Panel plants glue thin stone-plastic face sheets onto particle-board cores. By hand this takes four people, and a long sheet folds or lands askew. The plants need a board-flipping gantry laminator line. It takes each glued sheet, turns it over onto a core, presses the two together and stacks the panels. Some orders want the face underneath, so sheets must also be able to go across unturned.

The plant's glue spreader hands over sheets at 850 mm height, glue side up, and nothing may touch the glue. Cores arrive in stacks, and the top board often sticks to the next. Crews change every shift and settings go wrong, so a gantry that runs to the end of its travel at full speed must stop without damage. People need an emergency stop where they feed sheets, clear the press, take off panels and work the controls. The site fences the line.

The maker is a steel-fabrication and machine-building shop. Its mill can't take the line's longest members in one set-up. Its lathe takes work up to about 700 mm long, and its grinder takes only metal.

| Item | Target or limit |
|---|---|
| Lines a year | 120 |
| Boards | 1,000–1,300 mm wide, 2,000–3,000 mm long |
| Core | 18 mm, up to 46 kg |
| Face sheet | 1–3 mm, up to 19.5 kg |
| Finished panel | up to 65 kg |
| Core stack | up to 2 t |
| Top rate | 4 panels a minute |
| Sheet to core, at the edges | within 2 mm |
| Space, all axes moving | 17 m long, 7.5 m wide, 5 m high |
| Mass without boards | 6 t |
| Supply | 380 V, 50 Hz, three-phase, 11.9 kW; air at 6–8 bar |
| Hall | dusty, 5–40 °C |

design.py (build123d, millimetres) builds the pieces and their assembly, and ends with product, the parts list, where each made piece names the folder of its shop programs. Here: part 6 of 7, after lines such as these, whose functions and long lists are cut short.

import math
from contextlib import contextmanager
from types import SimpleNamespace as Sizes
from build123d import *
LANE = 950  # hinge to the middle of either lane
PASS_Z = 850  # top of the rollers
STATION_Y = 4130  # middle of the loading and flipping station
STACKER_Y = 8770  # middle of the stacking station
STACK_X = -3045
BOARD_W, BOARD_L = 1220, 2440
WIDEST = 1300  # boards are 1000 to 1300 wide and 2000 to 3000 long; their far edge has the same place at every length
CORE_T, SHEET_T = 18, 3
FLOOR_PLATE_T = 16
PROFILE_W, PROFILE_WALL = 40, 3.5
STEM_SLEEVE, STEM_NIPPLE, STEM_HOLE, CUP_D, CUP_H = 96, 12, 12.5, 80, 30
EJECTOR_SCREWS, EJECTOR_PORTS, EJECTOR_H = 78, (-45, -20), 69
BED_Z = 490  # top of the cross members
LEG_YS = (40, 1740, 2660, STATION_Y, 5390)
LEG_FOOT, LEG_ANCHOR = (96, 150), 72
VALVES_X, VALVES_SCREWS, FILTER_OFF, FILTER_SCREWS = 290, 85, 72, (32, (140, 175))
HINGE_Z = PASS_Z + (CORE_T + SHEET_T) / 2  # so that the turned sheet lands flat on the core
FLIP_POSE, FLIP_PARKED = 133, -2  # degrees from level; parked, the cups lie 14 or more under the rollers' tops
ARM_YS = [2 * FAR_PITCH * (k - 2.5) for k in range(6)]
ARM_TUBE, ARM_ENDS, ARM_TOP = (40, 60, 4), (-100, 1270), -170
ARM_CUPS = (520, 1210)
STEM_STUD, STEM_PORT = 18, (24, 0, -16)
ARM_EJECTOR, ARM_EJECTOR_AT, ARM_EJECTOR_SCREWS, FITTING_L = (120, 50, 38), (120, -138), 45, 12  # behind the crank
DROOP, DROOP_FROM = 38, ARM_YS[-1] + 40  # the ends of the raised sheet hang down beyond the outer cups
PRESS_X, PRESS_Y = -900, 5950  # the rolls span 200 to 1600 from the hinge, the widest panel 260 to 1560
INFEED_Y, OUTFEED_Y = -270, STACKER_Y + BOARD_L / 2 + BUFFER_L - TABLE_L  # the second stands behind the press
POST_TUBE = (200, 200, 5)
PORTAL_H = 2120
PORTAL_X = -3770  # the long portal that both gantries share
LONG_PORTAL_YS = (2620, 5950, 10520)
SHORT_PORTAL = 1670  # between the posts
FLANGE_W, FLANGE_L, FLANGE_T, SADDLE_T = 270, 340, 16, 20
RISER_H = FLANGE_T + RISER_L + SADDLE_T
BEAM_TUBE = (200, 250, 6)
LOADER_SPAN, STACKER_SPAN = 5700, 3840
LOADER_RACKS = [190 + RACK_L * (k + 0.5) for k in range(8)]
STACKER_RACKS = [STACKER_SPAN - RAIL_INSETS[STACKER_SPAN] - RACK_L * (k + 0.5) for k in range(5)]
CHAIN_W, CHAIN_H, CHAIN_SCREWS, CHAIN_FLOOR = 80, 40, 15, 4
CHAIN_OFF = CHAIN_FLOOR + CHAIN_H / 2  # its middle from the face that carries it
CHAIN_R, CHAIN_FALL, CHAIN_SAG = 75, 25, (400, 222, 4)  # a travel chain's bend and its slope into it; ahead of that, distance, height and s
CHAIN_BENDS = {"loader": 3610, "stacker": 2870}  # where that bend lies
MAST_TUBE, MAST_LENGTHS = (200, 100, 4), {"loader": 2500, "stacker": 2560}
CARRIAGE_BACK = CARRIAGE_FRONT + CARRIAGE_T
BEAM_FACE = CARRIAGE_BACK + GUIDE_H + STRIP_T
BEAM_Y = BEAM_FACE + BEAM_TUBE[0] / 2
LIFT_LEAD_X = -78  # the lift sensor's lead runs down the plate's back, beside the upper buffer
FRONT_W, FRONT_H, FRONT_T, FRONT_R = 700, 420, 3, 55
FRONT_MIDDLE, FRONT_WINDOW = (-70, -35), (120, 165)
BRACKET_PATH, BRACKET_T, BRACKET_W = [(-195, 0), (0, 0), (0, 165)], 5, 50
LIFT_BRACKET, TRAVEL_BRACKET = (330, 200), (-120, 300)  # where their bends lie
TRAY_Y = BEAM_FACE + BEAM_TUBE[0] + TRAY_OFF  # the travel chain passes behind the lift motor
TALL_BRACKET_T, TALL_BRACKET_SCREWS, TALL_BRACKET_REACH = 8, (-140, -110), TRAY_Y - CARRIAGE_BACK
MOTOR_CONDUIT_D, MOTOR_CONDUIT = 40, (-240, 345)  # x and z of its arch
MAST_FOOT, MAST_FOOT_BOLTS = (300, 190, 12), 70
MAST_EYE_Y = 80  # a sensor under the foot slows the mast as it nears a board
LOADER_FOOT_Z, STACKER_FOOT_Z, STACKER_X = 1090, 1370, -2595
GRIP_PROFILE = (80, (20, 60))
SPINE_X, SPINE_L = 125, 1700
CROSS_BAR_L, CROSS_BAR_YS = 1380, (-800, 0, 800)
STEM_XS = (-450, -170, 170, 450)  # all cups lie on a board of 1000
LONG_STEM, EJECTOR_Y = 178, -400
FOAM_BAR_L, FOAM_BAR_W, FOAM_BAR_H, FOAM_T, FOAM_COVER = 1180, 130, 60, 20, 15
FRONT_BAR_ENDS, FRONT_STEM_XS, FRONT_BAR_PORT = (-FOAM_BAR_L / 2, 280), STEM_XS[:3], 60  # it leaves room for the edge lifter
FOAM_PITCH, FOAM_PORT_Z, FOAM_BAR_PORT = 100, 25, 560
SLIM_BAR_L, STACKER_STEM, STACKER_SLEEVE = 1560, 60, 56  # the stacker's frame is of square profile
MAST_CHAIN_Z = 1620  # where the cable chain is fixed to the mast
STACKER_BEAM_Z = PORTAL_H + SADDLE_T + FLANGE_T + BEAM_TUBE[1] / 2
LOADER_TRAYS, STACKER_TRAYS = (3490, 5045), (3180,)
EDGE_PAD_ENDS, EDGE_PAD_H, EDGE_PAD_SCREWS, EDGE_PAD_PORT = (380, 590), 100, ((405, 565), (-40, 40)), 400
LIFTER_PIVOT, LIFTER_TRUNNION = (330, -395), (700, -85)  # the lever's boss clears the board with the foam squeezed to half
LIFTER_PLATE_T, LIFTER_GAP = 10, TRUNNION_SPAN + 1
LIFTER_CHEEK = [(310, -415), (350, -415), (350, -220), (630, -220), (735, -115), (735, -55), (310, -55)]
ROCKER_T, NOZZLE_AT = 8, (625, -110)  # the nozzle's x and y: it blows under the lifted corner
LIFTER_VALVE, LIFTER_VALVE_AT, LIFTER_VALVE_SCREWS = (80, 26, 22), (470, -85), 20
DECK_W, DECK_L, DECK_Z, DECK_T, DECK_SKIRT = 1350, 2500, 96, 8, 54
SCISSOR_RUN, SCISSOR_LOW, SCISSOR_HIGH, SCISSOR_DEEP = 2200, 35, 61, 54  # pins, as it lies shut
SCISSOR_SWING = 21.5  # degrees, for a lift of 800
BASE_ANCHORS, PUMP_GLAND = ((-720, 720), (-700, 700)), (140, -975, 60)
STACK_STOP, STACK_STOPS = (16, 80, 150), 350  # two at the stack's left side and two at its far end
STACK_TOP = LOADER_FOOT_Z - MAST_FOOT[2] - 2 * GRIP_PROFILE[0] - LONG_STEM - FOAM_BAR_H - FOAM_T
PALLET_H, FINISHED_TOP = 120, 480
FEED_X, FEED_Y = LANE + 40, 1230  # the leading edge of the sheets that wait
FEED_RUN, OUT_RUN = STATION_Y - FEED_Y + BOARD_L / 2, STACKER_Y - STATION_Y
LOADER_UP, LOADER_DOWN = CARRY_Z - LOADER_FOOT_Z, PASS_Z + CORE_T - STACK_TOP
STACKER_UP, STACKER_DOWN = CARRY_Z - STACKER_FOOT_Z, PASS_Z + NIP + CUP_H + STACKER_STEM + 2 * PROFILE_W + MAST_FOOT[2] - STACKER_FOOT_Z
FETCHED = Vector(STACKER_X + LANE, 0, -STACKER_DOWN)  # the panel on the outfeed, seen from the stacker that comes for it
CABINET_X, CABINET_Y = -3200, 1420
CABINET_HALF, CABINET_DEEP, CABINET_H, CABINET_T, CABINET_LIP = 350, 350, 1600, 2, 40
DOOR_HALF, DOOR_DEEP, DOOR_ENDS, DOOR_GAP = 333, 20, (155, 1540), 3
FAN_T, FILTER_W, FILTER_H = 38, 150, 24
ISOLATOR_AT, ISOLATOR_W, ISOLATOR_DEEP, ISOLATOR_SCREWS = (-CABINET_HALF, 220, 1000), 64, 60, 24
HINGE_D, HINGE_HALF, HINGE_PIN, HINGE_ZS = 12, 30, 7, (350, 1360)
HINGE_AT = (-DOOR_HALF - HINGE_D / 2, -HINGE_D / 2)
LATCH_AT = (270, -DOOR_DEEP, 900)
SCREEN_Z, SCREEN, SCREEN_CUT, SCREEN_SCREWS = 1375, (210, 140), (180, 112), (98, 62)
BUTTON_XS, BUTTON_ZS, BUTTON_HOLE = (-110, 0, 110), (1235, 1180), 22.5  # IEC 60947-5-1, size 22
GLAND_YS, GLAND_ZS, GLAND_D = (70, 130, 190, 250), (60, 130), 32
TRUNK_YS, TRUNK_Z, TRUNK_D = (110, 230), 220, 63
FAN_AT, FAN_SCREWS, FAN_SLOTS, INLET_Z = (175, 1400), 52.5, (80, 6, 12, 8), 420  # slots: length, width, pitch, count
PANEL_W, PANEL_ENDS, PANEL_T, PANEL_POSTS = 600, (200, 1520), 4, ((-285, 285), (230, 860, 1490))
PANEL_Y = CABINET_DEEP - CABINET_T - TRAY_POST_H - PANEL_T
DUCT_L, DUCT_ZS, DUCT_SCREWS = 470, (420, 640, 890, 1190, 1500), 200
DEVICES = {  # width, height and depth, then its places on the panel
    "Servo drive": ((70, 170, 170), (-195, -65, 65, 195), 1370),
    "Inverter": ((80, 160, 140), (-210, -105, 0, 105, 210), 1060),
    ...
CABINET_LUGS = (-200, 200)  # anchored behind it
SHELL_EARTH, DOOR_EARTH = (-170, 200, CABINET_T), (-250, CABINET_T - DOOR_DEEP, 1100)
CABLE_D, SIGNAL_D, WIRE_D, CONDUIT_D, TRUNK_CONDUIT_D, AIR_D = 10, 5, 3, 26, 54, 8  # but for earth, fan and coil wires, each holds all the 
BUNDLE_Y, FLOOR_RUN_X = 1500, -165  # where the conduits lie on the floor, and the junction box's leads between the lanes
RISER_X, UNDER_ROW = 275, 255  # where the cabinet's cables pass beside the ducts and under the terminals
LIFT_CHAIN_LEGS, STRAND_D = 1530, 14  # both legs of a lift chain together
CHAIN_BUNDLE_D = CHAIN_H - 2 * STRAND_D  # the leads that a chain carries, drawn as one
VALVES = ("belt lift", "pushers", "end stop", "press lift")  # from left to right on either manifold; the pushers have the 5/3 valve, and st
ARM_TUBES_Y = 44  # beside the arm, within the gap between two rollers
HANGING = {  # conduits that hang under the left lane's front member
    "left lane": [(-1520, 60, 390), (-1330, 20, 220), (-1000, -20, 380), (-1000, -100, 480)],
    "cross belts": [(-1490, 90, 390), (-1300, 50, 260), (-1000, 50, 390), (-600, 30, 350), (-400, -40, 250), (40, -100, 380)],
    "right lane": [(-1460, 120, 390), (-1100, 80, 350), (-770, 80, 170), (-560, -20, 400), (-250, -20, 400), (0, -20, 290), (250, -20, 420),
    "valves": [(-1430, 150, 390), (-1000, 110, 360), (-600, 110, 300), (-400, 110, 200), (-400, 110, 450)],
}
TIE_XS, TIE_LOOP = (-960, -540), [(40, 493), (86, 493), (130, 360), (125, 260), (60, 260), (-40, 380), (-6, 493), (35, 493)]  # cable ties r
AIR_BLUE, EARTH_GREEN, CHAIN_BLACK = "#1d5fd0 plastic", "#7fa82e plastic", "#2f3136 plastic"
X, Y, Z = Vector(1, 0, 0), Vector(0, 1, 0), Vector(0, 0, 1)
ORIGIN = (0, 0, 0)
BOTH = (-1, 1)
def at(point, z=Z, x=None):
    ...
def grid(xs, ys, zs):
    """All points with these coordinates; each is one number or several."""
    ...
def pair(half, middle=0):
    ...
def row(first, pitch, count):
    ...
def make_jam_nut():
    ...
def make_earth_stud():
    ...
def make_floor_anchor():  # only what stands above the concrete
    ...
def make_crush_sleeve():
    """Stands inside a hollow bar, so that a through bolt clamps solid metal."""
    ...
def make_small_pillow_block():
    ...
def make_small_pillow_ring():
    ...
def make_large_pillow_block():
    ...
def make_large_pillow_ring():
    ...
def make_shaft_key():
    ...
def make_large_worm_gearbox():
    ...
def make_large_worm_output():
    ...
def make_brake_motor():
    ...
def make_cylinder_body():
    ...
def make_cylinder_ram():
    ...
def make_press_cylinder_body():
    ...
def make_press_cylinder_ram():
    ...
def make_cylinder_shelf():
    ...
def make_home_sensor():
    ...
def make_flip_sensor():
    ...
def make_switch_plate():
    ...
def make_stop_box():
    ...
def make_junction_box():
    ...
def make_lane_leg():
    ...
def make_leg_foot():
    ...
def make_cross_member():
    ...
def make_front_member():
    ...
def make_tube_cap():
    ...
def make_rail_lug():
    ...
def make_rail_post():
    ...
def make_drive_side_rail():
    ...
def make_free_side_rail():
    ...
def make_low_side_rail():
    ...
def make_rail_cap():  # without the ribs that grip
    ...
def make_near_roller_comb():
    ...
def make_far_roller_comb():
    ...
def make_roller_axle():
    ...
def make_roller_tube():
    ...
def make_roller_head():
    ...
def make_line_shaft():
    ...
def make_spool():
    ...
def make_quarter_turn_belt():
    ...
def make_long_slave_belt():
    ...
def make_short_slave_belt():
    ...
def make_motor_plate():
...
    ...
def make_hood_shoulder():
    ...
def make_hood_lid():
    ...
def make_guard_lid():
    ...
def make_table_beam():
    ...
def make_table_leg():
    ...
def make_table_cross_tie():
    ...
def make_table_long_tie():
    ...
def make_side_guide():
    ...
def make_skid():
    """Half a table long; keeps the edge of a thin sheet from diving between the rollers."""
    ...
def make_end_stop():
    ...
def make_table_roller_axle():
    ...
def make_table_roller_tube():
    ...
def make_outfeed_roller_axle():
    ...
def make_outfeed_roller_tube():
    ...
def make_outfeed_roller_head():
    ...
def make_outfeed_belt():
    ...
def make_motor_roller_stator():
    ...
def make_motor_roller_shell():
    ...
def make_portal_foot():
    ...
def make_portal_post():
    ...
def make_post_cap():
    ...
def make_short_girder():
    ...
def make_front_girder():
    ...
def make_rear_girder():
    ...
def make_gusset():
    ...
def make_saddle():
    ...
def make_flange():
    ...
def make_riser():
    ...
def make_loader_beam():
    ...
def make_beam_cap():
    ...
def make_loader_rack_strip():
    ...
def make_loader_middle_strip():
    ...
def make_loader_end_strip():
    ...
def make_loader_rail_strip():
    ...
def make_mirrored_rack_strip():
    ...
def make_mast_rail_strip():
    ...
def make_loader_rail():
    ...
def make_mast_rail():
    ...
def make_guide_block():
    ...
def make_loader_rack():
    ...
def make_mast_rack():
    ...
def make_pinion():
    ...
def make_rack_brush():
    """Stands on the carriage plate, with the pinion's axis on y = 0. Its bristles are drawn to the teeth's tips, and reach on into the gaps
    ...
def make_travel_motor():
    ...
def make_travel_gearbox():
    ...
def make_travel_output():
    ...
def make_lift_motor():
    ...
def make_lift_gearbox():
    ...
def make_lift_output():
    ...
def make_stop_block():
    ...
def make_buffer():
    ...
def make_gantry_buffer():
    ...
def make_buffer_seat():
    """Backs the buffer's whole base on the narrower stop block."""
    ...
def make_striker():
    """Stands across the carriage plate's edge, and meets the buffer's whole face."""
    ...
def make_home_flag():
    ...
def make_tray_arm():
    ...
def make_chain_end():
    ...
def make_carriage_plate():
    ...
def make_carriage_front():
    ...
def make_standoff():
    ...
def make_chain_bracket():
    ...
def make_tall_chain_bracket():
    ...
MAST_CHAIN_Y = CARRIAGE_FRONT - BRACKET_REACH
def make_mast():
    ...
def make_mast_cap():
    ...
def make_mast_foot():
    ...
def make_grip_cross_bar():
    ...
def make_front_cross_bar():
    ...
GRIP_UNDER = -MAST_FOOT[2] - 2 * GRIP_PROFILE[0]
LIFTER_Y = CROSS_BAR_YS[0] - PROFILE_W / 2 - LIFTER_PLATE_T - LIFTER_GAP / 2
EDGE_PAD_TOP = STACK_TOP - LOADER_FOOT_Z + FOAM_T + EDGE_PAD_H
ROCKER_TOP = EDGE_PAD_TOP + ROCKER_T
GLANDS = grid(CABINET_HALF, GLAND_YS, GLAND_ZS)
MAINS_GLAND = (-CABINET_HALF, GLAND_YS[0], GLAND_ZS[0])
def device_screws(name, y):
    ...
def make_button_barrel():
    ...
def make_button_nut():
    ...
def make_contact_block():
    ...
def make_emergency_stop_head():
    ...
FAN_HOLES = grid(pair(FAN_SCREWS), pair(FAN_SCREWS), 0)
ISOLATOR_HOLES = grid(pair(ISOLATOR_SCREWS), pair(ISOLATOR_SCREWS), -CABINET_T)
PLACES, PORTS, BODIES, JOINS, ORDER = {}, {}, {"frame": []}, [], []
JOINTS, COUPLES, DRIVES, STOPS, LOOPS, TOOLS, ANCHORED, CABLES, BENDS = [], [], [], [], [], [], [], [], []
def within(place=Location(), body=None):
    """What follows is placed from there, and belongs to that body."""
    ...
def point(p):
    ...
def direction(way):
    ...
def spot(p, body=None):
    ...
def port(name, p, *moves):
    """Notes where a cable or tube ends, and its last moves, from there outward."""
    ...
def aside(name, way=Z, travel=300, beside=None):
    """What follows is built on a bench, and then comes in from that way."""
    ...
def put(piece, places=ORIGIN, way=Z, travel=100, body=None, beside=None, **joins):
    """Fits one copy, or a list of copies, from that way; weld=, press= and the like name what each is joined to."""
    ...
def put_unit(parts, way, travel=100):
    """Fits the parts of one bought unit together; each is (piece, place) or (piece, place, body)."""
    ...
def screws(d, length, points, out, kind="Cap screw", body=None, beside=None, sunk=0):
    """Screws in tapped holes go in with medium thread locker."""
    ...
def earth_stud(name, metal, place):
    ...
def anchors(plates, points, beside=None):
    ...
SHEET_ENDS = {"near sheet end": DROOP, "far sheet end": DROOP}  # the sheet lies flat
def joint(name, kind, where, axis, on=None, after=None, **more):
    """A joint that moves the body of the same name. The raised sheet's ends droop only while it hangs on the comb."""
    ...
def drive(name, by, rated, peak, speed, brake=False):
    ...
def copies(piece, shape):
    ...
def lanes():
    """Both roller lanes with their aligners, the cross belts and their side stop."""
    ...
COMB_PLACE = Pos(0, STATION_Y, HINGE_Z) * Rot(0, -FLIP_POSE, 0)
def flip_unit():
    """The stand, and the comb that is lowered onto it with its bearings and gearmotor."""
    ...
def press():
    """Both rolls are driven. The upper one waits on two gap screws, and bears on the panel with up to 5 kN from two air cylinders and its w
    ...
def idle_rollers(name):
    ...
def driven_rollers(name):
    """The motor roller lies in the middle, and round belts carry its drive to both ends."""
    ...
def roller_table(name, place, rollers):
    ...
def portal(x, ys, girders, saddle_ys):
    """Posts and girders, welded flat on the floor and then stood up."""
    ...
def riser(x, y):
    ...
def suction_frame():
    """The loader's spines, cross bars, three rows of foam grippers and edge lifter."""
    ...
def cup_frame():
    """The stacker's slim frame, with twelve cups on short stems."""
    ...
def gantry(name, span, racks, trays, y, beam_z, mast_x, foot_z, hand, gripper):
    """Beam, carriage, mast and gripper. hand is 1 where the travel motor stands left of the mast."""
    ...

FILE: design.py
def gantries():
    beam_ys = [STATION_Y + BEAM_Y, STACKER_Y + BEAM_Y]
    portal(PORTAL_X, LONG_PORTAL_YS, ["Front girder", "Rear girder"], beam_ys)
    for span, y in zip((LOADER_SPAN, STACKER_SPAN), beam_ys):
        portal(PORTAL_X + span, pair(SHORT_PORTAL / 2, y), ["Short girder"], [y])
    for x in (PORTAL_X, PORTAL_X + LOADER_SPAN):
        riser(x, beam_ys[0])
    return {
        "loader": gantry("loader", LOADER_SPAN, LOADER_RACKS, LOADER_TRAYS, STATION_Y, STACKER_BEAM_Z + RISER_H, STACK_X, LOADER_FOOT_Z, 1, suction_frame),
        "stacker": gantry("stacker", STACKER_SPAN, STACKER_RACKS, STACKER_TRAYS, STACKER_Y, STACKER_BEAM_Z, STACKER_X, STACKER_FOOT_Z, -1, cup_frame),
    }


def lift_platform():
    near, far = pair(SCISSOR_RUN / 2)
    with within(Pos(STACK_X, STATION_Y, 0)):
        inner = joint("lift table", "hinge", (0, near, SCISSOR_LOW), X, range=[0, SCISSOR_SWING], after={"loader lift": 820})
        outer = joint("outer scissor", "hinge", (0, 0, DECK_Z / 2), X, inner)
        deck = joint("lift deck", "hinge", (0, near, SCISSOR_HIGH), X, outer)
        base, arms, _, plate, _ = put_unit([("Lift base", ORIGIN), ("Inner scissor", ORIGIN, inner), ("Outer scissor", ORIGIN, outer), ("Lift deck", ORIGIN, deck), ("Trip frame", ORIGIN, deck)], Z)
        anchors([], grid(*BASE_ANCHORS, FLOOR_PLATE_T), beside=Z * 400)
        stops = [at(p, Z, -X) for p in grid(-BOARD_W / 2, pair(STACK_STOPS), DECK_Z)] + [at(p, Z, Y) for p in grid(pair(STACK_STOPS), BOARD_L / 2, DECK_Z)]
        put("Stack stop", stops, body=deck, weld=plate)
        for track, arm, z in (("frame", outer, SCISSOR_LOW), (deck, inner, SCISSOR_HIGH)):
            LOOPS.append({"between": [track, arm], "type": "slot", "at": point((0, far, z)), "axis": direction(X), "along": direction(Y)})
        port(inner, PUMP_GLAND, X * 40, Vector(80, 0, -46), X * 60, Y * -295)  # out under the pin and the trip frame
        put("Core stack", (0, 0, DECK_Z), X, 700, deck, rests=plate)
    TOOLS.append({"on": plate, "at": [STACK_X, STATION_Y, DECK_Z], "payload_kg": 2000})
    drive(inner, [base, arms], 52000, 65000, 0.8, brake=True)  # 2 t, deck and arms at 2.2 m; a check valve holds it


def boards():
    """Boards only lie on the deck or the rollers, or stick to suction cups."""
    put("Finished stack", (STACK_X, STACKER_Y, PALLET_H), rests=put("Pallet", (STACK_X, STACKER_Y, 0)))
    for name, piece, on, place, way, run, after in (
        ("last panel", "Finished panel", "stacker lift", (-LANE, STACKER_Y, PASS_Z), FETCHED.normalized(), FETCHED.length, {"stacker lift": STACKER_UP}),
        ("core", "Core board", "frame", (-LANE, STATION_Y, PASS_Z), Y, OUT_RUN, {"stacker lift": STACKER_UP}),
        ("next core", "Core board", "loader lift", (STACK_X, STATION_Y, STACK_TOP - CORE_T), -X, WIDEST, {"loader lift": LOADER_UP}),
        ("next sheet", "Face sheet", "frame", (FEED_X, FEED_Y - BOARD_L / 2, PASS_Z), Y, FEED_RUN + BOARD_L + 200, {}),
        ("last sheet", "Face sheet", "frame", (FEED_X, FEED_Y - 1.5 * BOARD_L - 2, PASS_Z), -Y, BOARD_L, {}),
    ):
        put(piece, place, -X if on == "loader lift" else Z, 700 if on == "loader lift" else 50, joint(name, "slide", place, way, on, range=[0, run], loose=True, after=after))
    laid = 180 - FLIP_POSE  # the sheet turns with the comb, and is then let go to run out on its core
    joint("sheet", "turn-slide", (0, STATION_Y, HINGE_Z), Y, range={"turn": [-laid, 0], "slide": [0, OUT_RUN]}, loose=True, after={"sheet.turn": -laid, "stacker lift": STACKER_UP})
    with within(COMB_PLACE * Pos(LANE, 0, PASS_Z - HINGE_Z), "sheet"):
        parts = [("Raised sheet", ORIGIN)]  # one sheet that bends, drawn as three flat parts on hinges
        for side, name in zip(BOTH, SHEET_ENDS):
            root = (0, side * DROOP_FROM, SHEET_T)
            parts.append(("Raised sheet end", at(root, Z, X * side) * Rot(DROOP, 0, 0), joint(name, "hinge", root, X * -side, range=[0, DROOP], holds_by="load")))
        put_unit(parts, Z, 50)


def panel_control(head, place):
    with within(place):
        barrel = put("Button barrel")
        put(head, press=barrel)
        put("Button nut", ORIGIN, -Z)
        put("Contact block", ORIGIN, -Z, press=barrel)


def cabinet():
    door, latch, inside = "cabinet door", "door latch", CABINET_T - DOOR_DEEP
    with within(Pos(CABINET_X, CABINET_Y, 0)):
        bottom = put("Cabinet end")
        earth_stud("shell earth", bottom, at(SHELL_EARTH, Z, Y))
        shell = put("Cabinet shell", weld=bottom)
        roof = put("Cabinet end", (0, 0, CABINET_H - CABINET_T), weld=shell)
        for piece in ("Cabinet sill", "Cabinet lintel", "Kick panel"):
            put(piece, ORIGIN, -Y, weld=shell)
        put("Cabinet header", ORIGIN, -Y, weld=roof)
        knuckles = put("Hinge knuckle", grid(*HINGE_AT, HINGE_ZS), -Y, weld=shell)
        lugs = grid(CABINET_LUGS, CABINET_DEEP + LEG_FOOT[0] / 2, 0)
        anchors(put("Leg foot", lugs, Y, weld=shell), [(x, y + LEG_ANCHOR, FLOOR_PLATE_T) for x, y, _ in lugs])
        put("Tray post", [at(p, -Y) for p in grid(PANEL_POSTS[0], CABINET_DEEP - CABINET_T, PANEL_POSTS[1])], -Y, 400, weld=shell)
        for piece, way, points in (("Gland", X, GLANDS), ("Gland", -X, [MAINS_GLAND]), ("Trunk gland", -X, grid(-CABINET_HALF, TRUNK_YS, TRUNK_Z))):
            put(piece, [at(p, way) for p in points], way)
            put(f"{piece} nut", [at(p, way) for p in points], -way, beside=Z * 300)
        for z in (INLET_Z, FAN_AT[1]):
            put("Cabinet filter", at((-CABINET_HALF, FAN_AT[0], z), -X, Y), -X)
        screws(4, 10, grid(CABINET_T - CABINET_HALF, pair(FAN_SCREWS, FAN_AT[0]), pair(FAN_SCREWS, INLET_Z)), X)
        with within(at((CABINET_T - CABINET_HALF, *FAN_AT), X, Y)):
            put("Cabinet fan", ORIGIN, Z, 50)
            screws(4, 50, [(x, y, FAN_T) for x, y, _ in FAN_HOLES], Z)
        with aside("mounting panel", -Y, 400):
            put("Mounting panel", (0, PANEL_Y, 0))
            for name, (_, xs, z) in DEVICES.items():
                put(name, grid(xs, PANEL_Y, z), -Y)
                screws(4, 8, device_screws(name, PANEL_Y - 4), -Y)
            put("Wiring duct", grid(0, PANEL_Y, DUCT_ZS), -Y, 200)
            screws(4, 6, grid(pair(DUCT_SCREWS), PANEL_Y - 2, DUCT_ZS), -Y)
        screws(5, 10, grid(PANEL_POSTS[0], PANEL_Y, PANEL_POSTS[1]), -Y)
        with within(at(ISOLATOR_AT, -X, Y)):
            switch = put("Isolator body", ORIGIN, -Z, CABINET_LIP - 1, beside=X * -500)
            _, handle = put_unit([("Isolator plate", ORIGIN), ("Isolator handle", ORIGIN, "main switch")], Z)
            screws(4, 16, [(x, y, 5) for x, y, _ in ISOLATOR_HOLES], Z)
            joint("main switch", "hinge", ORIGIN, Z, range=[0, 90], holds_by=[switch, handle])

        joint(door, "hinge", (*HINGE_AT, HINGE_ZS[0]), -Z, range=[0, 158], after={latch: 90}, holds_by="hand")
        with within(body=door), aside("door", -X, 30, beside=Y * -300):
            leaf = put("Cabinet door")
            put("Hinge socket", grid(*HINGE_AT, HINGE_ZS), -X, weld=leaf)
            JOINS.append([*put_unit([(piece, at((0, -DOOR_DEEP, SCREEN_Z), -Y, X)) for piece in ("Screen case", "Screen glass")], -Y), "glue"])
            screws(4, 6, grid(pair(SCREEN_SCREWS[0]), inside, pair(SCREEN_SCREWS[1], SCREEN_Z)), Y)
            heads = ("Red lens", "Green button", "Selector knob", "Selector knob", "Selector knob", "Emergency stop head")
            for head, place in zip(heads, [at(p, -Y, X) for p in grid(BUTTON_XS, -DOOR_DEEP, BUTTON_ZS)]):
                panel_control(head, place)
            earth_stud("door earth", leaf, at(DOOR_EARTH, Y, -Z))
            put("Door seal", ORIGIN, Y, glue=leaf)
            place = at(LATCH_AT, -Y, X)
            lock = put_unit([("Latch housing", place), ("Latch lever", place, latch)], -Y)
            put("Latch nut", place, Y)
            put("Latch tongue", place, Y, body=latch)
        ORDER[-1]["turn"] = {"at": point((CABINET_HALF - CABINET_LIP, CABINET_T, 0)), "axis": direction(Z), "angle": 1.2}  # the tongue hooks behind the lip, and the hinge side swings in
        for place, knuckle in zip(grid(*HINGE_AT, HINGE_ZS), knuckles):
            put("Hinge pin", place, Z, 2 * HINGE_HALF, press=knuckle)
        joint(latch, "hinge", LATCH_AT, -Y, door, range=[0, 90], holds_by=lock)


def passing(place, shift, way):
    return [place.body, [round(v, 1) for v in place.at + shift], [round(v, 3) for v in way]]


def lead(d, corners, finish="black rubber", bend=None):
    """A cable, conduit or tube along these corners, which are rounded; each is a point or a spot."""
    spots, through = [c if isinstance(c, Sizes) else spot(c) for c in corners], []
    spots[1:] = [b for a, b in zip(spots, spots[1:]) if a.at != b.at]
    for a, b in zip(spots, spots[1:]):
        way, back = (b.at - a.at).normalized(), min(bend or 4 * d, 0.49 * (b.at - a.at).length)
        for end, shift in ((a, 0 if a is spots[0] else back), (b, 0 if b is spots[-1] else -back)):
            through.append(passing(end, way * shift, way))
    CABLES.append({"d": d, "finish": finish, "through": through})


def cable_chain(stations):
    """A chain through stations, each a spot and its slope in degrees."""
    wide, high = (CHAIN_W - STRAND_D) / 2, (CHAIN_H - STRAND_D) / 2
    ways = [(place, X.rotate(Axis.Y, -slope)) for place, slope in stations]
    # it bends as its axis moves: its flat section is drawn as a wall of strands, without the links
    for across, up, _ in grid(row(-wide, 2 * wide / 5, 6), pair(high), 0) + grid(pair(wide), 0, 0):
        CABLES.append({"d": STRAND_D, "finish": CHAIN_BLACK, "through": [passing(place, Y * across + way.cross(Y) * up, way) for place, way in ways]})
    CABLES.append({"d": CHAIN_BUNDLE_D, "finish": "black rubber", "through": [passing(place, Vector(), way) for place, way in ways]})


def terminal(name, index=0, side=-1, pole=0):
    """From the lower or upper terminals of a device in the cabinet out into the free."""
    (_, height, depth), xs, z = DEVICES[name]
    x, y = CABINET_X + xs[index] + 10 * pole, CABINET_Y + PANEL_Y - depth + 20
    return [spot((x, y, z + side * (height / 2 + out)), "frame") for out in (0, 25)]


def into_duct(end):
    """On from a terminal into the nearest wiring duct, from its open front; each cable takes the next place in it."""
    (x, y, z), n = end[-1].at, len(CABLES)
    front, level = min(y, CABINET_Y + PANEL_Y - 60), min(DUCT_ZS, key=lambda duct: abs(duct - z)) + 7 * (n % 3 - 1)
    return [*end, spot((x, front, z)), spot((x, front, level)), spot((x, CABINET_Y + PANEL_Y - 14 - 9 * (n % 4), level))]


def duct_end(way):
    return CABINET_X + RISER_X, way[-1].at.Y, way[-1].at.Z


def link(d, a, b, finish="black rubber"):
    a, b = into_duct(a), into_duct(b)
    lead(d, [*a, *([duct_end(a), duct_end(b)] if duct_end(a) != duct_end(b) else []), *b[::-1]], finish)


def to_gland(start, gland_at):
    """On from a terminal, down past the terminal row and out through a gland."""
    x, y, z = Vector(CABINET_X, CABINET_Y) + gland_at
    if start[-1].at.Z > DUCT_ZS[0]:
        start = into_duct(start)
        start.append(spot(duct_end(start)))
    last, down_x = start[-1].at, x - math.copysign(60 + gland_at[1] / 5, gland_at[0])
    return [*start, (last.X, last.Y, UNDER_ROW), (down_x, y, UNDER_ROW), (down_x, y, z), (x, y, z)]


def cabinet_wiring():
    (x, y, z), switch = (Vector(CABINET_X, CABINET_Y) + p for p in (MAINS_GLAND, ISOLATOR_AT))
    feed, load = ([spot(switch + (ISOLATOR_DEEP - 20, 0, side * (ISOLATOR_W / 2 + out))) for out in (0, 60)] for side in BOTH)
    down = feed[0].at.X
    lead(CONDUIT_D, [(x, y, z), (x - 120, y, z), (x - 250, y, CONDUIT_D / 2), (x - 360, y, CONDUIT_D / 2)], bend=60)  # mains, 5 x 10 mm2
    lead(16, [*feed, (down, y, 600), (down, y, z), (x, y, z)])  # its phases
    lead(SIGNAL_D, [*terminal("Terminal row", pole=-17), (down, y, UNDER_ROW), (down, y, z), (x, y, z)], EARTH_GREEN)  # its earth core
    lead(CABLE_D, [*load, load[1].at + (30, -70, 0), (down + 30, switch.Y - 70, terminal("Main breaker")[1].at.Z), *terminal("Main breaker")[::-1]])
    link(CABLE_D, terminal("Main breaker", side=1), terminal("Contactor", side=1))
    link(CABLE_D, terminal("Contactor"), terminal("Contactor", 1))
    link(CABLE_D, terminal("Main breaker", side=1, pole=2), terminal("Motor breaker", 1))
    link(SIGNAL_D, terminal("Motor breaker", 1, 1), terminal("Power supply"))
    link(CABLE_D, terminal("Contactor", 1, 1, 1), terminal("Motor breaker", 0, 1))
    link(CABLE_D, terminal("Motor breaker"), terminal("Contactor", 2, 1))
    for branch, name in enumerate(("Servo drive", "Inverter")):
        link(CABLE_D, terminal("Contactor", 1, 1), terminal("Branch breaker", branch))
        for k in range(len(DEVICES[name][1])):
            link(CABLE_D, terminal("Branch breaker", branch, 1), terminal(name, k, 1))
            link(WIRE_D, terminal("Controller", side=1, pole=k + 5 * branch), terminal(name, k, -1, -2), "grey plastic")
    for k, name in enumerate(("Controller", "Safety relay", "Terminal row")):
        link(SIGNAL_D, terminal("Power supply", side=1, pole=k), terminal(name, side=1, pole=-1), "blue plastic")
        link(WIRE_D, terminal("Safety relay" if k < 2 else "Controller", pole=k), terminal("Contactor", k, 1, -1), "red plastic")
        link(WIRE_D, terminal("Contactor", k, -1, -2), terminal("Power supply", side=1, pole=-2), "blue plastic")  # the coil's way back
    link(CABLE_D, terminal("Controller"), terminal("Terminal row", side=1, pole=-12), "grey plastic")
    for k in range(2):  # the contactors' mirror contacts
        link(WIRE_D, terminal("Contactor", k, 1, 2), terminal("Safety relay", side=1, pole=-2), "red plastic")
    link(WIRE_D, terminal("Safety relay", pole=-2), terminal("Controller", pole=4), "grey plastic")  # tells the PLC to ramp down
    for k, pole in enumerate((15, 12, 17)):  # the stops along the line, and the 24 V that they cut: manifolds with motor roller, and lowering valve
        link(SIGNAL_D, terminal("Safety relay", side=1, pole=k), terminal("Terminal row", side=1, pole=pole), "blue plastic")
    with within(Pos(CABINET_X, CABINET_Y, 0)):
        fan = [[spot((x - CABINET_HALF, y, FAN_AT[1])) for x in (40, 70)] for y in pair(5, FAN_AT[0])]
        loop = [spot((60 - DOOR_HALF, 60, 1000), "cabinet door"), *map(spot, grid(90 - DOOR_HALF, (50, 130), 560))]  # hangs slack beside the hinges
        controls = [*grid(BUTTON_XS, 50 - DOOR_DEEP, BUTTON_ZS), (0, 30 - DOOR_DEEP, SCREEN_Z)]
        on_door = [[spot(p, "cabinet door"), spot((p[0], 60, p[2]), "cabinet door"), *loop] for p in controls]
    for pole, end, finish in zip((3, 4), fan, ("red plastic", "blue plastic")):
        link(WIRE_D, terminal("Power supply", side=1, pole=pole), end, finish)
    for k, control in enumerate(on_door):
        link(SIGNAL_D, control, terminal("Safety relay", pole=-1) if k in (4, 5) else terminal("Controller", pole=k - 8), "blue plastic")  # reset and stop go to the relay
    lead(SIGNAL_D, PORTS["shell earth"][0] + terminal("Terminal row", pole=-17)[::-1], EARTH_GREEN)
    link(SIGNAL_D, PORTS["door earth"][0] + loop, terminal("Terminal row", side=1, pole=-17), EARTH_GREEN)


def line_wiring():
    """Each cable runs from its driver through a gland, and on in a conduit of its own."""
    floor, box = CONDUIT_D / 2, PORTS["junction conduit"][0][0].at
    glands = iter(PORTS["junction"][len(ARM_YS):])
    for x in TIE_XS:
        lead(SIGNAL_D, [(x, y, z) for y, z in TIE_LOOP], "white plastic", bend=10)
    lying = {
        "flip": [(200, STATION_Y, floor), (200, STATION_Y, 450)],
        "sensors": [(box.X, box.Y, floor), tuple(box)],
        "press roll": [(PRESS_KEY_X + PRESS_X, PRESS_Y - 150, floor), (PRESS_KEY_X + PRESS_X, PRESS_Y - 150, 300)],
        "lift table": [*grid((STACK_X + 700, STACK_X - 450), BUNDLE_Y + 480, floor), *grid((STACK_X - 450, STACK_X), STATION_Y - DECK_L / 2 - 20, floor)],
    }
    sources = [terminal("Inverter", k) for k in range(3)] + [terminal("Terminal row", pole=12), terminal("Inverter", 3), terminal("Terminal row", pole=15), terminal("Inverter", 4), terminal("Contactor", 2)]
    for k, (name, route) in enumerate({**HANGING, **lying}.items()):
        upper, y = name in HANGING, BUNDLE_Y + 30 * (k % 4)
        gland_at = (CABINET_HALF, GLAND_YS[k % 4], GLAND_ZS[upper])
        inside = to_gland(sources[k], gland_at)
        mouth, z = Vector(inside[-1]), floor + upper * CONDUIT_D
        outside = [mouth + X * 120, (mouth.X + 400, y, z), (route[0][0], y, z), *[(route[0][0], y, route[0][2])] * upper, *route]
        lead(CONDUIT_D, [mouth, *outside], bend=150)
        lead(CABLE_D, inside)
        if name == "sensors":  # each lead has a gland of its own in the junction box
            for ends, finish in ((PORTS[name], "black rubber"), (PORTS["line earth"], EARTH_GREEN)):
                for end in ends:
                    start = next(glands)
                    x, y, z = start[-1].at
                    lead(SIGNAL_D, [*start, *grid(FLOOR_RUN_X + (x - box.X) / 2, (y, end[-1].at.Y), z), *end[::-1]], finish)
        else:
            for end in PORTS[name]:
                lead(CABLE_D if len(PORTS[name]) == 1 else SIGNAL_D, [outside[-1], (outside[-1][0], end[-1].at.Y, outside[-1][2] + 20 * (name != "lift table")), *end[::-1]])
        if name in ("sensors", "lift table"):  # the frames' earth, and the lowering valve
            pole, finish = (-17, EARTH_GREEN) if name == "sensors" else (17, "blue plastic")
            lead(SIGNAL_D, to_gland(terminal("Terminal row", pole=pole), gland_at), finish)

def air_lines():
    top = BED_Z + AIR_D
    manifolds = [Vector(x + VALVES_X, LEG_YS[0], top) for x in pair(LANE)]
    ends = [[m + X * side * (VALVES_SCREWS + 10) for side in BOTH] for m in manifolds]
    (regulator,), (inlet,) = PORTS["regulator"], PORTS["air inlet"]
    x, y, _ = inlet[1].at
    lead(16, [*inlet, (x, y, 370), *grid(x - 110, (y, 200), 370), *grid(x - 110, (200, BUNDLE_Y + 150), 8), (CABINET_X + 750, BUNDLE_Y + 150, 8), *grid((CABINET_X + 400, CABINET_X), 2100, 8)])  # from the shop's air
    lead(12, [*regulator, ends[0][1] + X * 80, ends[0][1]], AIR_BLUE)
    lead(12, [*regulator, (regulator[1].at.X, -40, 380), (0, -40, 340), (ends[1][0].X - 300, -40, top), ends[1][0] - X * 80, ends[1][0]], AIR_BLUE, 120)
    lead(12, [ends[0][0], ends[0][0] - X * 80, (-LANE - 100, -45, top), (-LANE - 560, -45, top), (-LANE - 560, -45, 380), (-LANE - 600, BUNDLE_Y - 30, 380), (-LANE - 600, BUNDLE_Y - 30, 6), (CABINET_X + 450, BUNDLE_Y - 30, 6), (CABINET_X + 400, 2200, 6), (PORTAL_X + 50, 2200, 27)], AIR_BLUE)  # on to the gantries in their trunk
    lead(12, [(PORTAL_X + 50, 2200, 27), (PORTAL_X - 10, 2200, 27)], AIR_BLUE)
    for v, name in enumerate(VALVES):
        for k, mouth in enumerate(PORTS[name]):
            x, y, z = mouth[-1].at
            d, finish, off = ((AIR_D, AIR_BLUE, -7), (AIR_D, AIR_BLUE, 7), (WIRE_D, "black rubber", 0))[k % 3]
            lane, valve = math.copysign(LANE, x), manifolds[x > 0] + (30 * v - 45 + off, 30, 0)
            run = lane + math.copysign(370 + 24 * v + off, x - lane)
            lead(d, [valve, (valve.X, 190, top), (run, 190, top), (run, y, top), (run, y, z), *mouth[::-1]], finish)
    (sensor,) = PORTS["edge sensor"]
    x, y, _ = sensor[-1].at
    node, run = manifolds[0] + (-70, 30, 0), -LANE - 340
    lead(SIGNAL_D, [node, (node.X, 180, top), (run, 180, top), (run, y, top), (run - 60, y, 330), (x + 130, y, 330), (x + 130, y, 660), *sensor[::-1]], bend=60)  # its bight gives the pusher's stroke
    for y, junction in zip(ARM_YS, PORTS["junction"]):
        slack = [(-150, 760), (-90, 660), (-190, 580), (-190, 40)]  # gives the 70 that the swing takes
        feed = [spot(p) for p in (*[(x, STATION_Y + y + ARM_TUBES_Y, z) for x, z in slack], (-190, LEG_YS[2] + 100, 40))]
        with within(COMB_PLACE * Pos(0, y, 0), "flip"):
            (middle, level), (length, _, thickness), beside = ARM_EJECTOR_AT, ARM_EJECTOR, (ARM_TUBE[0] + AIR_D) / 2
            air, vacuum = ([(middle + side * (length / 2 + FITTING_L + out), (thickness - ARM_TUBE[0]) / 2, level) for out in (0, 40)] for side in BOTH)
            to_hub = [(-30, ARM_TUBES_Y, level), (-70, ARM_TUBES_Y, 0)]
            supply = [spot(p) for p in air + to_hub]
            lead(SIGNAL_D, [*grid(middle, (thickness - ARM_TUBE[0] / 2, ARM_TUBES_Y), level), *to_hub, *feed, *junction[::-1]])
            for x, z, rise in zip(ARM_CUPS, (ARM_TOP - 14, ARM_TOP - 24), (50, 5)):  # along the arm's far side, and in a loop to each stem
                mouth = Vector(x + STEM_PORT[0], 0, ARM_TOP - STEM_PORT[2])
                lead(AIR_D, [*vacuum, (280, beside, level), (340, beside, z), (x - 50, beside, z), mouth + (0, beside, rise), mouth + (45, ARM_TUBES_Y, rise), mouth + X * 45, mouth], AIR_BLUE)
        lead(AIR_D, [*supply, *feed, (-190, 130, 40), (-190, 130, 380), (regulator[1].at.X, 130, 380), (regulator[1].at.X, 130, regulator[1].at.Z), *regulator[::-1]], AIR_BLUE)


def trunk(k, unit):
    """From the cabinet up the portal and along the beam's back, to the fixed end of the travel chain."""
    off, gland_at = TRUNK_CONDUIT_D / 2, (-CABINET_HALF, TRUNK_YS[1 - k], TRUNK_Z)
    for source in (*[terminal("Servo drive", 2 * k + n, pole=pole) for n in (0, 1) for pole in (0, 2)], terminal("Terminal row", pole=-15 + 3 * k)):
        inside = to_gland(source, gland_at)
        lead(CABLE_D, inside)
    mouth, (_, y, z) = Vector(inside[-1]), unit.at
    up_x, post, over = PORTAL_X + 50 - 60 * k, LONG_PORTAL_YS[0] - POST_TUBE[1] / 2 - off, PORTAL_H + 2 * off
    outer, inner = pair(FLANGE_W / 2 + 2 * off, PORTAL_X)
    behind = y + BEAM_FACE + BEAM_TUBE[0] + off
    if unit.hand > 0:  # up the front of the first post
        rise = [(up_x, post, off), (up_x, post - off, over + off), (up_x, post + 400, over), (inner, y - 400, over)]
    else:  # behind it, and along the portal's outer side
        rise = [(up_x, post - 300, off), (outer, post - 200, off), (outer, post + 450, off), (outer, post + 450, PORTAL_H - 100), (outer, y - 1400, PORTAL_H - 100), (outer, y - 1000, over), (inner, y - 500, over)]
    under_beam = grid(inner, (y - 250, y + TRAY_Y), z + FRONT_MIDDLE[1] - FRONT_H / 2 - 1.5 * off)  # the carriage passes over it as it runs into its buffer
    along_beam = [(inner, y + TRAY_Y, z), (inner + 400, behind, z), (unit.anchor - 600, behind, z), (unit.anchor - 250, y + TRAY_Y, z), (unit.anchor, y + TRAY_Y, z)]
    lead(TRUNK_CONDUIT_D, [mouth, (up_x, mouth.Y, mouth.Z), (up_x, mouth.Y + 350, off), *rise, *under_beam, *along_beam], bend=160)


def carriage_wiring(name, unit):
    """Both cable chains, and the leads from the travel chain's end to the motors, the sensors and the lift chain."""
    hand, lift = unit.hand, f"{name} lift"
    end, bend = Vector(hand * TRAVEL_BRACKET[0], TRAY_Y, TRAVEL_BRACKET[1] - TALL_BRACKET_T - CHAIN_OFF), Vector(PORTAL_X + CHAIN_BENDS[name] - unit.at[0], TRAY_Y, CHAIN_R)
    falling = [((bend.X - CHAIN_SAG[0], TRAY_Y, CHAIN_SAG[1]), CHAIN_SAG[2]), *[(bend + Z.rotate(Axis.Y, turn) * CHAIN_R, turn) for turn in (CHAIN_FALL, 90, 135, 180)], ((unit.anchor - unit.at[0], TRAY_Y, 0), 180)]
    cable_chain([(spot(end), 0), *[(spot(p, "frame"), -turn) for p, turn in falling]])

    link_x, mast_x, fixed_z = LIFT_BRACKET[0] - BRACKET_T - CHAIN_OFF, MAST_TUBE[0] / 2 + CHAIN_OFF, MAST_CHAIN_Z - unit.high
    start, radius = Vector(hand * link_x, MAST_CHAIN_Y, LIFT_BRACKET[1]), (link_x - mast_x) / 2
    crest = Vector(hand * (mast_x + radius), MAST_CHAIN_Y, (LIFT_CHAIN_LEGS + fixed_z + start.Z) / 2 - radius)
    over = [(spot(crest + Z.rotate(Axis.Y, hand * (90 - turn)) * radius), 90 + hand * turn) for turn in row(0, 45, 5)]
    cable_chain([(spot(start), 90), *over, (spot((hand * mast_x, MAST_CHAIN_Y, fixed_z), lift), -90)])

    travel_power, travel_encoder, lift_power, lift_encoder, travel_sensor, lift_sensor = PORTS[name]
    out, above = end - X * 80, (travel_power[-1].at + travel_encoder[-1].at) / 2 - unit.at + Z * 45
    arch = Vector(hand * MOTOR_CONDUIT[0], CARRIAGE_BACK, MOTOR_CONDUIT[1])
    lead(MOTOR_CONDUIT_D, [end, out, (out.X, TRAY_Y - 100, arch.Z), arch, (arch.X, above.Y, arch.Z - 60), above], bend=140)
    for socket in (travel_power, travel_encoder):
        lead(CABLE_D, [above, *socket[::-1]])
    for socket in (lift_power, lift_encoder):
        lead(CABLE_D, [end, out, (out.X, TRAY_Y, socket[-1].at.Z - unit.at[2]), *socket[::-1]])
    across = BEAM_TUBE[1] / 2 + 25  # between the beam and the lift motor
    forward = [end, out, (out.X, BEAM_FACE + 25, end.Z), (out.X, BEAM_FACE + 25, across)]
    lead(SIGNAL_D, [*forward[:3], (hand * LIFT_LEAD_X, CARRIAGE_BACK + 7, end.Z), *lift_sensor[::-1]])
    x, y, _ = travel_sensor[-1].at - unit.at
    lead(SIGNAL_D, [*forward, (x, BEAM_FACE + 25, across), (x, y, across), *travel_sensor[::-1]])
    for d, off in ((CABLE_D, -6), (AIR_D, 6)):  # signals and air for the gripper
        lead(d, [Vector(p) + Y * off for p in (*forward, *grid(hand * 250, (BEAM_FACE + 25, 60), across), start - Z * 100, start)])


def gripper_wiring(name, hand):
    """Air and signals down the mast to both ejectors, and vacuum hoses that lie along the frame. The stacker's front row has the left ejector to itself, which stays off for panels too short to cover it."""
    loader, mast_x = name == "loader", hand * (MAST_TUBE[0] / 2 + 10)
    face, level = SPINE_X + PROFILE_W / 2 + EJECTOR_H, -MAST_FOOT[2] - PROFILE_W / 2
    stem_top = STEM_NIPPLE + (GRIP_UNDER + STEM_SLEEVE if loader else STACKER_SLEEVE - MAST_FOOT[2] - 2 * PROFILE_W)

    def down(y, x=mast_x, to=-120):
        return [(hand * (MAST_TUBE[0] / 2 + CHAIN_OFF), MAST_CHAIN_Y, MAST_CHAIN_Z), *grid(x, MAST_CHAIN_Y + y, (MAST_CHAIN_Z - 120, 20)), (x, to, 20)]

    lead(SIGNAL_D, [*down(0, mast_x + hand * 10, MAST_EYE_Y + 65), *PORTS[f"{name} lift"][0][::-1]])
    for side in BOTH:
        air, vacuum = ([(side * (face + out), EJECTOR_Y + y, level) for out in (0, reach)] for y, reach in zip(EJECTOR_PORTS, (25, 50)))
        lead(AIR_D, [*down(10 * side - 5), (*air[1][:2], 20), *air[::-1]])
        lead(SIGNAL_D, [*down(10 * side + 5), (side * (face - 40), EJECTOR_Y + 150, 20), *grid(side * (face - 40), (EJECTOR_Y + 120, EJECTOR_Y + 65), level)])
        for y in CROSS_BAR_YS:
            for x in FRONT_STEM_XS if loader and y < 0 else STEM_XS:
                if side * (x if loader else y - EJECTOR_Y) > 0:
                    run, above = math.copysign(vacuum[1][0], x), stem_top + 25
                    crossing = grid((-run, run), (EJECTOR_Y + y) / 2, above) if x * side < 0 else []
                    lead(CABLE_D, [*vacuum, *crossing, (run, y, above), (x, y, above), (x, y, stem_top)])
    if loader:
        for y in CROSS_BAR_YS[1:]:
            mouth = grid(FOAM_BAR_PORT, [y - FOAM_BAR_W / 2 - FITTING_L - out for out in (30, 0)], GRIP_UNDER - LONG_STEM - FOAM_BAR_H + FOAM_PORT_Z)
            lead(16, [*vacuum, *grid((vacuum[1][0], FOAM_BAR_PORT - 90), y - 30, level), mouth[0], mouth[1]])
        lifter_hoses(vacuum, down(-28), down(-20, mast_x + 10))


def lifter_hoses(vacuum, air, signal):
    """The edge lifter's valve with its feed, the tubes to cylinder and nozzle, and the vacuum hose of the front row."""
    (length, width, thickness), (x, z) = LIFTER_VALVE, LIFTER_VALVE_AT
    y, over = LIFTER_Y - LIFTER_GAP / 2 - LIFTER_PLATE_T - thickness / 2, LIFTER_CHEEK[-1][1] + 15
    reach, left = width / 2 + FITTING_L, x - length / 2
    lead(AIR_D, [*air, *grid(left - 50, (CROSS_BAR_YS[0], y), over), (left - 50, y, z - reach - 30), *grid(x, y, (z - reach - 30, z - reach))])
    lead(SIGNAL_D, [*signal, *grid(left - 30, (CROSS_BAR_YS[0], y), over), *grid((left - 30, left), y, z)])
    push, pull = (grid(a, y, (z + reach, over)) for a in pair(8, x))
    for start, mouth in zip((pull, push, push), PORTS["edge lifter"]):
        lead(AIR_D, [*start, (LIFTER_TRUNNION[0] - 70, y, over), *mouth[::-1]])
    nozzle = Vector(NOZZLE_AT[0], LIFTER_Y + NOZZLE_AT[1], ROCKER_TOP + 24)
    lead(AIR_D, [*push, (x + 60, y - 30, over), (x + 60, y - 30, nozzle.Z + 70), spot(nozzle + Z * 40, "edge pad"), spot(nozzle, "edge pad")])
    right, level, fork = LIFTER_CHEEK[-2][0] + 25, GRIP_UNDER + GRIP_PROFILE[0] / 2, Vector(160, y - 20, -300)
    round_the_end = [(vacuum[1][0], CROSS_BAR_YS[0] + 50, over), (right, CROSS_BAR_YS[0] + 50, over), *grid(right, (CROSS_BAR_YS[0] + 50, fork.Y), level)]
    lead(16, [*vacuum, *round_the_end, (fork.X, fork.Y, level), fork])
    for a, b in ((FRONT_BAR_PORT, CROSS_BAR_YS[0]), (EDGE_PAD_PORT, LIFTER_Y)):
        mouth = grid(a, [b - FOAM_BAR_W / 2 - FITTING_L - out for out in (30, 0)], EDGE_PAD_TOP - EDGE_PAD_H + FOAM_PORT_Z)
        lead(CABLE_D, [fork, *[spot(p, "edge pad" if b == LIFTER_Y else None) for p in mouth]])


def wiring(units):
    cabinet_wiring()
    line_wiring()
    air_lines()
    lead(SIGNAL_D, to_gland(terminal("Terminal row", pole=-17), (-CABINET_HALF, TRUNK_YS[0], TRUNK_Z)), EARTH_GREEN)
    lead(SIGNAL_D, [(PORTAL_X - 10, 2150, 27), *PORTS["portal earth"][0][::-1]], EARTH_GREEN)  # out of the trunk again
    for k, (name, unit) in enumerate(units.items()):
        trunk(k, unit)
        with within(Pos(unit.at), f"{name} travel"):
            carriage_wiring(name, unit)
            with within(Pos(0, 0, -unit.high), f"{name} lift"):
                gripper_wiring(name, unit.hand)
    (stop,) = PORTS["stack stop"]
    (x, y, _), z = stop[-1].at, PORTAL_H - 100
    link(SIGNAL_D, terminal("Terminal row", side=1, pole=15), terminal("Terminal row", side=1, pole=-9), "blue plastic")  # in series with the line's other stops
    lead(SIGNAL_D, to_gland(terminal("Terminal row", pole=-9), (-CABINET_HALF, TRUNK_YS[0], TRUNK_Z)))
    lead(SIGNAL_D, [(PORTAL_X - FLANGE_W / 2 - TRUNK_CONDUIT_D, 7000, z), (x, 7200, z), (x, y, z), *stop[::-1]])  # out of the stacker's trunk, and on along the girder


if __name__ == "__main__":
    lanes()
    flip_unit()
    press()
    roller_table("infeed", at((LANE, INFEED_Y, 0), Z, -X), idle_rollers)
    roller_table("outfeed", Pos(-LANE, OUTFEED_Y, 0), driven_rollers)
    gantry_units = gantries()
    lift_platform()
    boards()
    cabinet()
    wiring(gantry_units)

    assembly = Compound(children=[
        *copies("Front member", make_front_member()),  # Front member
        *copies("Motor plate", make_motor_plate()),  # Motor plate
        *copies("Lane leg", make_lane_leg()),  # Lane leg
        *copies("Leg foot", make_leg_foot()),  # Leg foot
        *copies("Tube cap", make_tube_cap()),  # Tube cap
        *copies("Rail lug", make_rail_lug()),  # Rail lug
        *copies("Rail post", make_rail_post()),  # Rail post
        *copies("Floor anchor", make_floor_anchor()),  # Floor anchor
        *copies("Cross member", make_cross_member()),  # Cross member
        *copies("Switch plate", make_switch_plate()),  # Switch plate
        *copies("Earth stud", make_earth_stud()),  # Earth stud
        *copies("Drive side rail", make_drive_side_rail()),  # Drive side rail
        *copies("Low side rail", make_low_side_rail()),  # Low side rail
        *copies("Rail cap", make_rail_cap()),  # Rail cap
        *copies("Free side rail", make_free_side_rail()),  # Free side rail
        *copies("Air regulator", make_air_regulator()),  # Air regulator
        *copies("Valve manifold", make_valve_manifold()),  # Valve manifold
        *copies("Board sensor", make_board_sensor()),  # Board sensor
        *copies("Junction box", make_junction_box()),  # Junction box
        *copies("Line shaft", make_line_shaft()),  # Line shaft
        *copies("Small pillow block", make_small_pillow_block()),  # Small pillow block
        *copies("Small pillow ring", make_small_pillow_ring()),  # Small pillow ring
        *copies("Spool", make_spool()),  # Spool
        *copies("Sprocket", make_sprocket()),  # Sprocket
        *copies("Lane motor", make_lane_motor()),  # Lane motor
        *copies("Lane gearbox", make_lane_gearbox()),  # Lane gearbox
        *copies("Lane output", make_lane_output()),  # Lane output
        *copies("Drive chain", make_drive_chain()),  # Drive chain
        *copies("Cylinder shelf", make_cylinder_shelf()),  # Cylinder shelf
        *copies("Cylinder body", make_cylinder_body()),  # Cylinder body
        *copies("Cylinder ram", make_cylinder_ram()),  # Cylinder ram
        *copies("Lift cross tube", make_lift_cross_tube()),  # Lift cross tube
        *copies("Lift bar", make_lift_bar()),  # Lift bar
        *copies("Belt lug", make_belt_lug()),  # Belt lug
        *copies("Near roller comb", make_near_roller_comb()),  # Near roller comb
        *copies("Far roller comb", make_far_roller_comb()),  # Far roller comb
        *copies("Aligner bar", make_aligner_bar()),  # Aligner bar
        *copies("Aligner lug", make_aligner_lug()),  # Aligner lug
        *copies("Fence foot", make_fence_foot()),  # Fence foot
        *copies("Fence post", make_fence_post()),  # Fence post
        *copies("Pusher body", make_pusher_body()),  # Pusher body
        *copies("Pusher ram", make_pusher_ram()),  # Pusher ram
        *copies("Upright foot", make_upright_foot()),  # Upright foot
        *copies("Aligner upright", make_aligner_upright()),  # Aligner upright
        *copies("Upright cap", make_upright_cap()),  # Upright cap
        *copies("Sensor plate", make_sensor_plate()),  # Sensor plate
        *copies("Aligner pad", make_aligner_pad()),  # Aligner pad
        *copies("Edge sensor", make_edge_sensor()),  # Edge sensor
        *copies("Pusher foot", make_pusher_foot()),  # Pusher foot
        *copies("Pusher finger", make_pusher_finger()),  # Pusher finger
        *copies("Stopper body", make_stopper_body()),  # Stopper body
        *copies("Stopper ram", make_stopper_ram()),  # Stopper ram
        *copies("Splice plate", make_splice_plate()),  # Splice plate
        *copies("Belt shaft inner ring", make_belt_shaft_inner_ring()),  # Belt shaft inner ring
        *copies("Belt shaft outer ring", make_belt_shaft_outer_ring()),  # Belt shaft outer ring
        *copies("Left belt beam", make_left_belt_beam()),  # Left belt beam
        *copies("Left wear strip", make_left_wear_strip()),  # Left wear strip
        *copies("Idler plate", make_idler_plate()),  # Idler plate
        *copies("Idler hub", make_idler_hub()),  # Idler hub
        *copies("Idler rim", make_idler_rim()),  # Idler rim
        *copies("Belt pulley", make_belt_pulley()),  # Belt pulley
        *copies("Right belt beam", make_right_belt_beam()),  # Right belt beam
        *copies("Right wear strip", make_right_wear_strip()),  # Right wear strip
        *copies("Gearbox plate", make_gearbox_plate()),  # Gearbox plate
        *copies("Gearbox stay", make_gearbox_stay()),  # Gearbox stay
        *copies("Belt shaft", make_belt_shaft()),  # Belt shaft
        *copies("Belt key", make_belt_key()),  # Belt key
        *copies("Belt motor", make_belt_motor()),  # Belt motor
        *copies("Small worm gearbox", make_small_worm_gearbox()),  # Small worm gearbox
        *copies("Small worm output", make_small_worm_output()),  # Small worm output
        *copies("Left cross belt", make_left_cross_belt()),  # Left cross belt
        *copies("Right cross belt", make_right_cross_belt()),  # Right cross belt
        *copies("Roller axle", make_roller_axle()),  # Roller axle
        *copies("Roller tube", make_roller_tube()),  # Roller tube
        *copies("Roller head", make_roller_head()),  # Roller head
        *copies("Quarter turn belt", make_quarter_turn_belt()),  # Quarter turn belt
        *copies("Long slave belt", make_long_slave_belt()),  # Long slave belt
        *copies("Short slave belt", make_short_slave_belt()),  # Short slave belt
        *copies("Side stop post", make_side_stop_post()),  # Side stop post
        *copies("Side stop ledge", make_side_stop_ledge()),  # Side stop ledge
        *copies("Side stop bar", make_side_stop_bar()),  # Side stop bar
        *copies("Flip base", make_flip_base()),  # Flip base
        *copies("Gearbox stand", make_gearbox_stand()),  # Gearbox stand
        *copies("Pedestal", make_pedestal()),  # Pedestal
        *copies("Pedestal top", make_pedestal_top()),  # Pedestal top
        *copies("Shim pack", make_shim_pack()),  # Shim pack
        *copies("Flip shaft", make_flip_shaft()),  # Flip shaft
        *copies("Shaft key", make_shaft_key()),  # Shaft key
        *copies("Brake motor", make_brake_motor()),  # Brake motor
        *copies("Large worm gearbox", make_large_worm_gearbox()),  # Large worm gearbox
        *copies("Large worm output", make_large_worm_output()),  # Large worm output
        *copies("Torque arm", make_torque_arm()),  # Torque arm
        *copies("Torque bush", make_torque_bush()),  # Torque bush
        *copies("Arm crank", make_arm_crank()),  # Arm crank
        *copies("Flip arm", make_flip_arm()),  # Flip arm
        *copies("Arm plug", make_arm_plug()),  # Arm plug
        *copies("Arm hub", make_arm_hub()),  # Arm hub
        *copies("Short stem", make_short_stem()),  # Short stem
        *copies("Arm cup", make_arm_cup()),  # Arm cup
        *copies("Arm ejector", make_arm_ejector()),  # Arm ejector
        *copies("Large pillow block", make_large_pillow_block()),  # Large pillow block
        *copies("Large pillow ring", make_large_pillow_ring()),  # Large pillow ring
        *copies("Flip sensor", make_flip_sensor()),  # Flip sensor
        *copies("Press foot", make_press_foot()),  # Press foot
        *copies("Press side", make_press_side()),  # Press side
        *copies("Gap block", make_gap_block()),  # Gap block
        *copies("Hood pad", make_hood_pad()),  # Hood pad
        *copies("Press tie", make_press_tie()),  # Press tie
        *copies("Lower roll shaft", make_lower_roll_shaft()),  # Lower roll shaft
        *copies("Roll disc", make_roll_disc()),  # Roll disc
        *copies("Roll tube", make_roll_tube()),  # Roll tube
        *copies("Roll sleeve", make_roll_sleeve()),  # Roll sleeve
        *copies("Flange bearing", make_flange_bearing()),  # Flange bearing
        *copies("Flange bearing ring", make_flange_bearing_ring()),  # Flange bearing ring
        *copies("Flange washer", make_flange_washer()),  # Flange washer
        *copies("Torque plate", make_torque_plate()),  # Torque plate
        *copies("Torque spacer", make_torque_spacer()),  # Torque spacer
        *copies("Press motor", make_press_motor()),  # Press motor
        *copies("Press worm gearbox", make_press_worm_gearbox()),  # Press worm gearbox
        *copies("Press worm output", make_press_worm_output()),  # Press worm output
        *copies("Jam nut", make_jam_nut()),  # Jam nut
        *copies("Press cylinder body", make_press_cylinder_body()),  # Press cylinder body
        *copies("Press cylinder ram", make_press_cylinder_ram()),  # Press cylinder ram
        *copies("Yoke", make_yoke()),  # Yoke
        *copies("Roll hanger", make_roll_hanger()),  # Roll hanger
        *copies("Upper roll shaft", make_upper_roll_shaft()),  # Upper roll shaft
        *copies("Crossed belt", make_crossed_belt()),  # Crossed belt
        *copies("Drive hood", make_drive_hood()),  # Drive hood
        *copies("Hood lid", make_hood_lid()),  # Hood lid
        *copies("Drive guard", make_drive_guard()),  # Drive guard
        *copies("Guard lid", make_guard_lid()),  # Guard lid
        *copies("Hood shoulder", make_hood_shoulder()),  # Hood shoulder
        *copies("Button barrel", make_button_barrel()),  # Button barrel
        *copies("Emergency stop head", make_emergency_stop_head()),  # Emergency stop head
        *copies("Button nut", make_button_nut()),  # Button nut
        *copies("Contact block", make_contact_block()),  # Contact block
        *copies("Press hood", make_press_hood()),  # Press hood
        *copies("Table beam", make_table_beam()),  # Table beam
        *copies("Table leg", make_table_leg()),  # Table leg
        *copies("Table long tie", make_table_long_tie()),  # Table long tie
        *copies("Side guide", make_side_guide()),  # Side guide
        *copies("Table cross tie", make_table_cross_tie()),  # Table cross tie
        *copies("Skid", make_skid()),  # Skid
        *copies("Stop box", make_stop_box()),  # Stop box
        *copies("Table roller axle", make_table_roller_axle()),  # Table roller axle
        *copies("Table roller tube", make_table_roller_tube()),  # Table roller tube
        *copies("End stop", make_end_stop()),  # End stop
        *copies("Outfeed roller axle", make_outfeed_roller_axle()),  # Outfeed roller axle
        *copies("Outfeed roller tube", make_outfeed_roller_tube()),  # Outfeed roller tube
        *copies("Outfeed roller head", make_outfeed_roller_head()),  # Outfeed roller head
        *copies("Motor roller stator", make_motor_roller_stator()),  # Motor roller stator
        *copies("Motor roller shell", make_motor_roller_shell()),  # Motor roller shell
        *copies("Outfeed belt", make_outfeed_belt()),  # Outfeed belt
        *copies("Buffer", make_buffer()),  # Buffer
        *copies("Portal post", make_portal_post()),  # Portal post
        *copies("Front girder", make_front_girder()),  # Front girder
        *copies("Gusset", make_gusset()),  # Gusset
        *copies("Rear girder", make_rear_girder()),  # Rear girder
        *copies("Portal foot", make_portal_foot()),  # Portal foot
        *copies("Post cap", make_post_cap()),  # Post cap
        *copies("Saddle", make_saddle()),  # Saddle
        *copies("Short girder", make_short_girder()),  # Short girder
        *copies("Flange", make_flange()),  # Flange
        *copies("Riser", make_riser()),  # Riser
        *copies("Loader beam", make_loader_beam()),  # Loader beam
        *copies("Beam cap", make_beam_cap()),  # Beam cap
        *copies("Loader rack strip", make_loader_rack_strip()),  # Loader rack strip
        *copies("Loader middle strip", make_loader_middle_strip()),  # Loader middle strip
        *copies("Loader end strip", make_loader_end_strip()),  # Loader end strip
        *copies("Loader rail strip", make_loader_rail_strip()),  # Loader rail strip
        *copies("Stop block", make_stop_block()),  # Stop block
        *copies("Home flag", make_home_flag()),  # Home flag
        *copies("Tray arm", make_tray_arm()),  # Tray arm
        *copies("Loader rail", make_loader_rail()),  # Loader rail
        *copies("Guide block", make_guide_block()),  # Guide block
        *copies("Loader rack", make_loader_rack()),  # Loader rack
        *copies("Buffer seat", make_buffer_seat()),  # Buffer seat
        *copies("Gantry buffer", make_gantry_buffer()),  # Gantry buffer
        *copies("Carriage plate", make_carriage_plate()),  # Carriage plate
        *copies("Striker", make_striker()),  # Striker
        *copies("Travel motor", make_travel_motor()),  # Travel motor
        *copies("Travel gearbox", make_travel_gearbox()),  # Travel gearbox
        *copies("Travel output", make_travel_output()),  # Travel output
        *copies("Pinion", make_pinion()),  # Pinion
        *copies("Lift motor", make_lift_motor()),  # Lift motor
        *copies("Lift gearbox", make_lift_gearbox()),  # Lift gearbox
        *copies("Lift output", make_lift_output()),  # Lift output
        *copies("Standoff", make_standoff()),  # Standoff
        *copies("Rack brush", make_rack_brush()),  # Rack brush
        *copies("Home sensor", make_home_sensor()),  # Home sensor
        *copies("Mast", make_mast()),  # Mast
        *copies("Mast cap", make_mast_cap()),  # Mast cap
        *copies("Mast foot", make_mast_foot()),  # Mast foot
        *copies("Mirrored rack strip", make_mirrored_rack_strip()),  # Mirrored rack strip
        *copies("Mast rail strip", make_mast_rail_strip()),  # Mast rail strip
        *copies("Mast rail", make_mast_rail()),  # Mast rail
        *copies("Mast rack", make_mast_rack()),  # Mast rack
        *copies("Chain end", make_chain_end()),  # Chain end
        *copies("Chain bracket", make_chain_bracket()),  # Chain bracket
        *copies("Tall chain bracket", make_tall_chain_bracket()),  # Tall chain bracket
        *copies("Carriage front", make_carriage_front()),  # Carriage front
        *copies("Front cross bar", make_front_cross_bar()),  # Front cross bar

        *copies("Crush sleeve", make_crush_sleeve()),  # Crush sleeve
        *copies("Grip cross bar", make_grip_cross_bar()),  # Grip cross bar
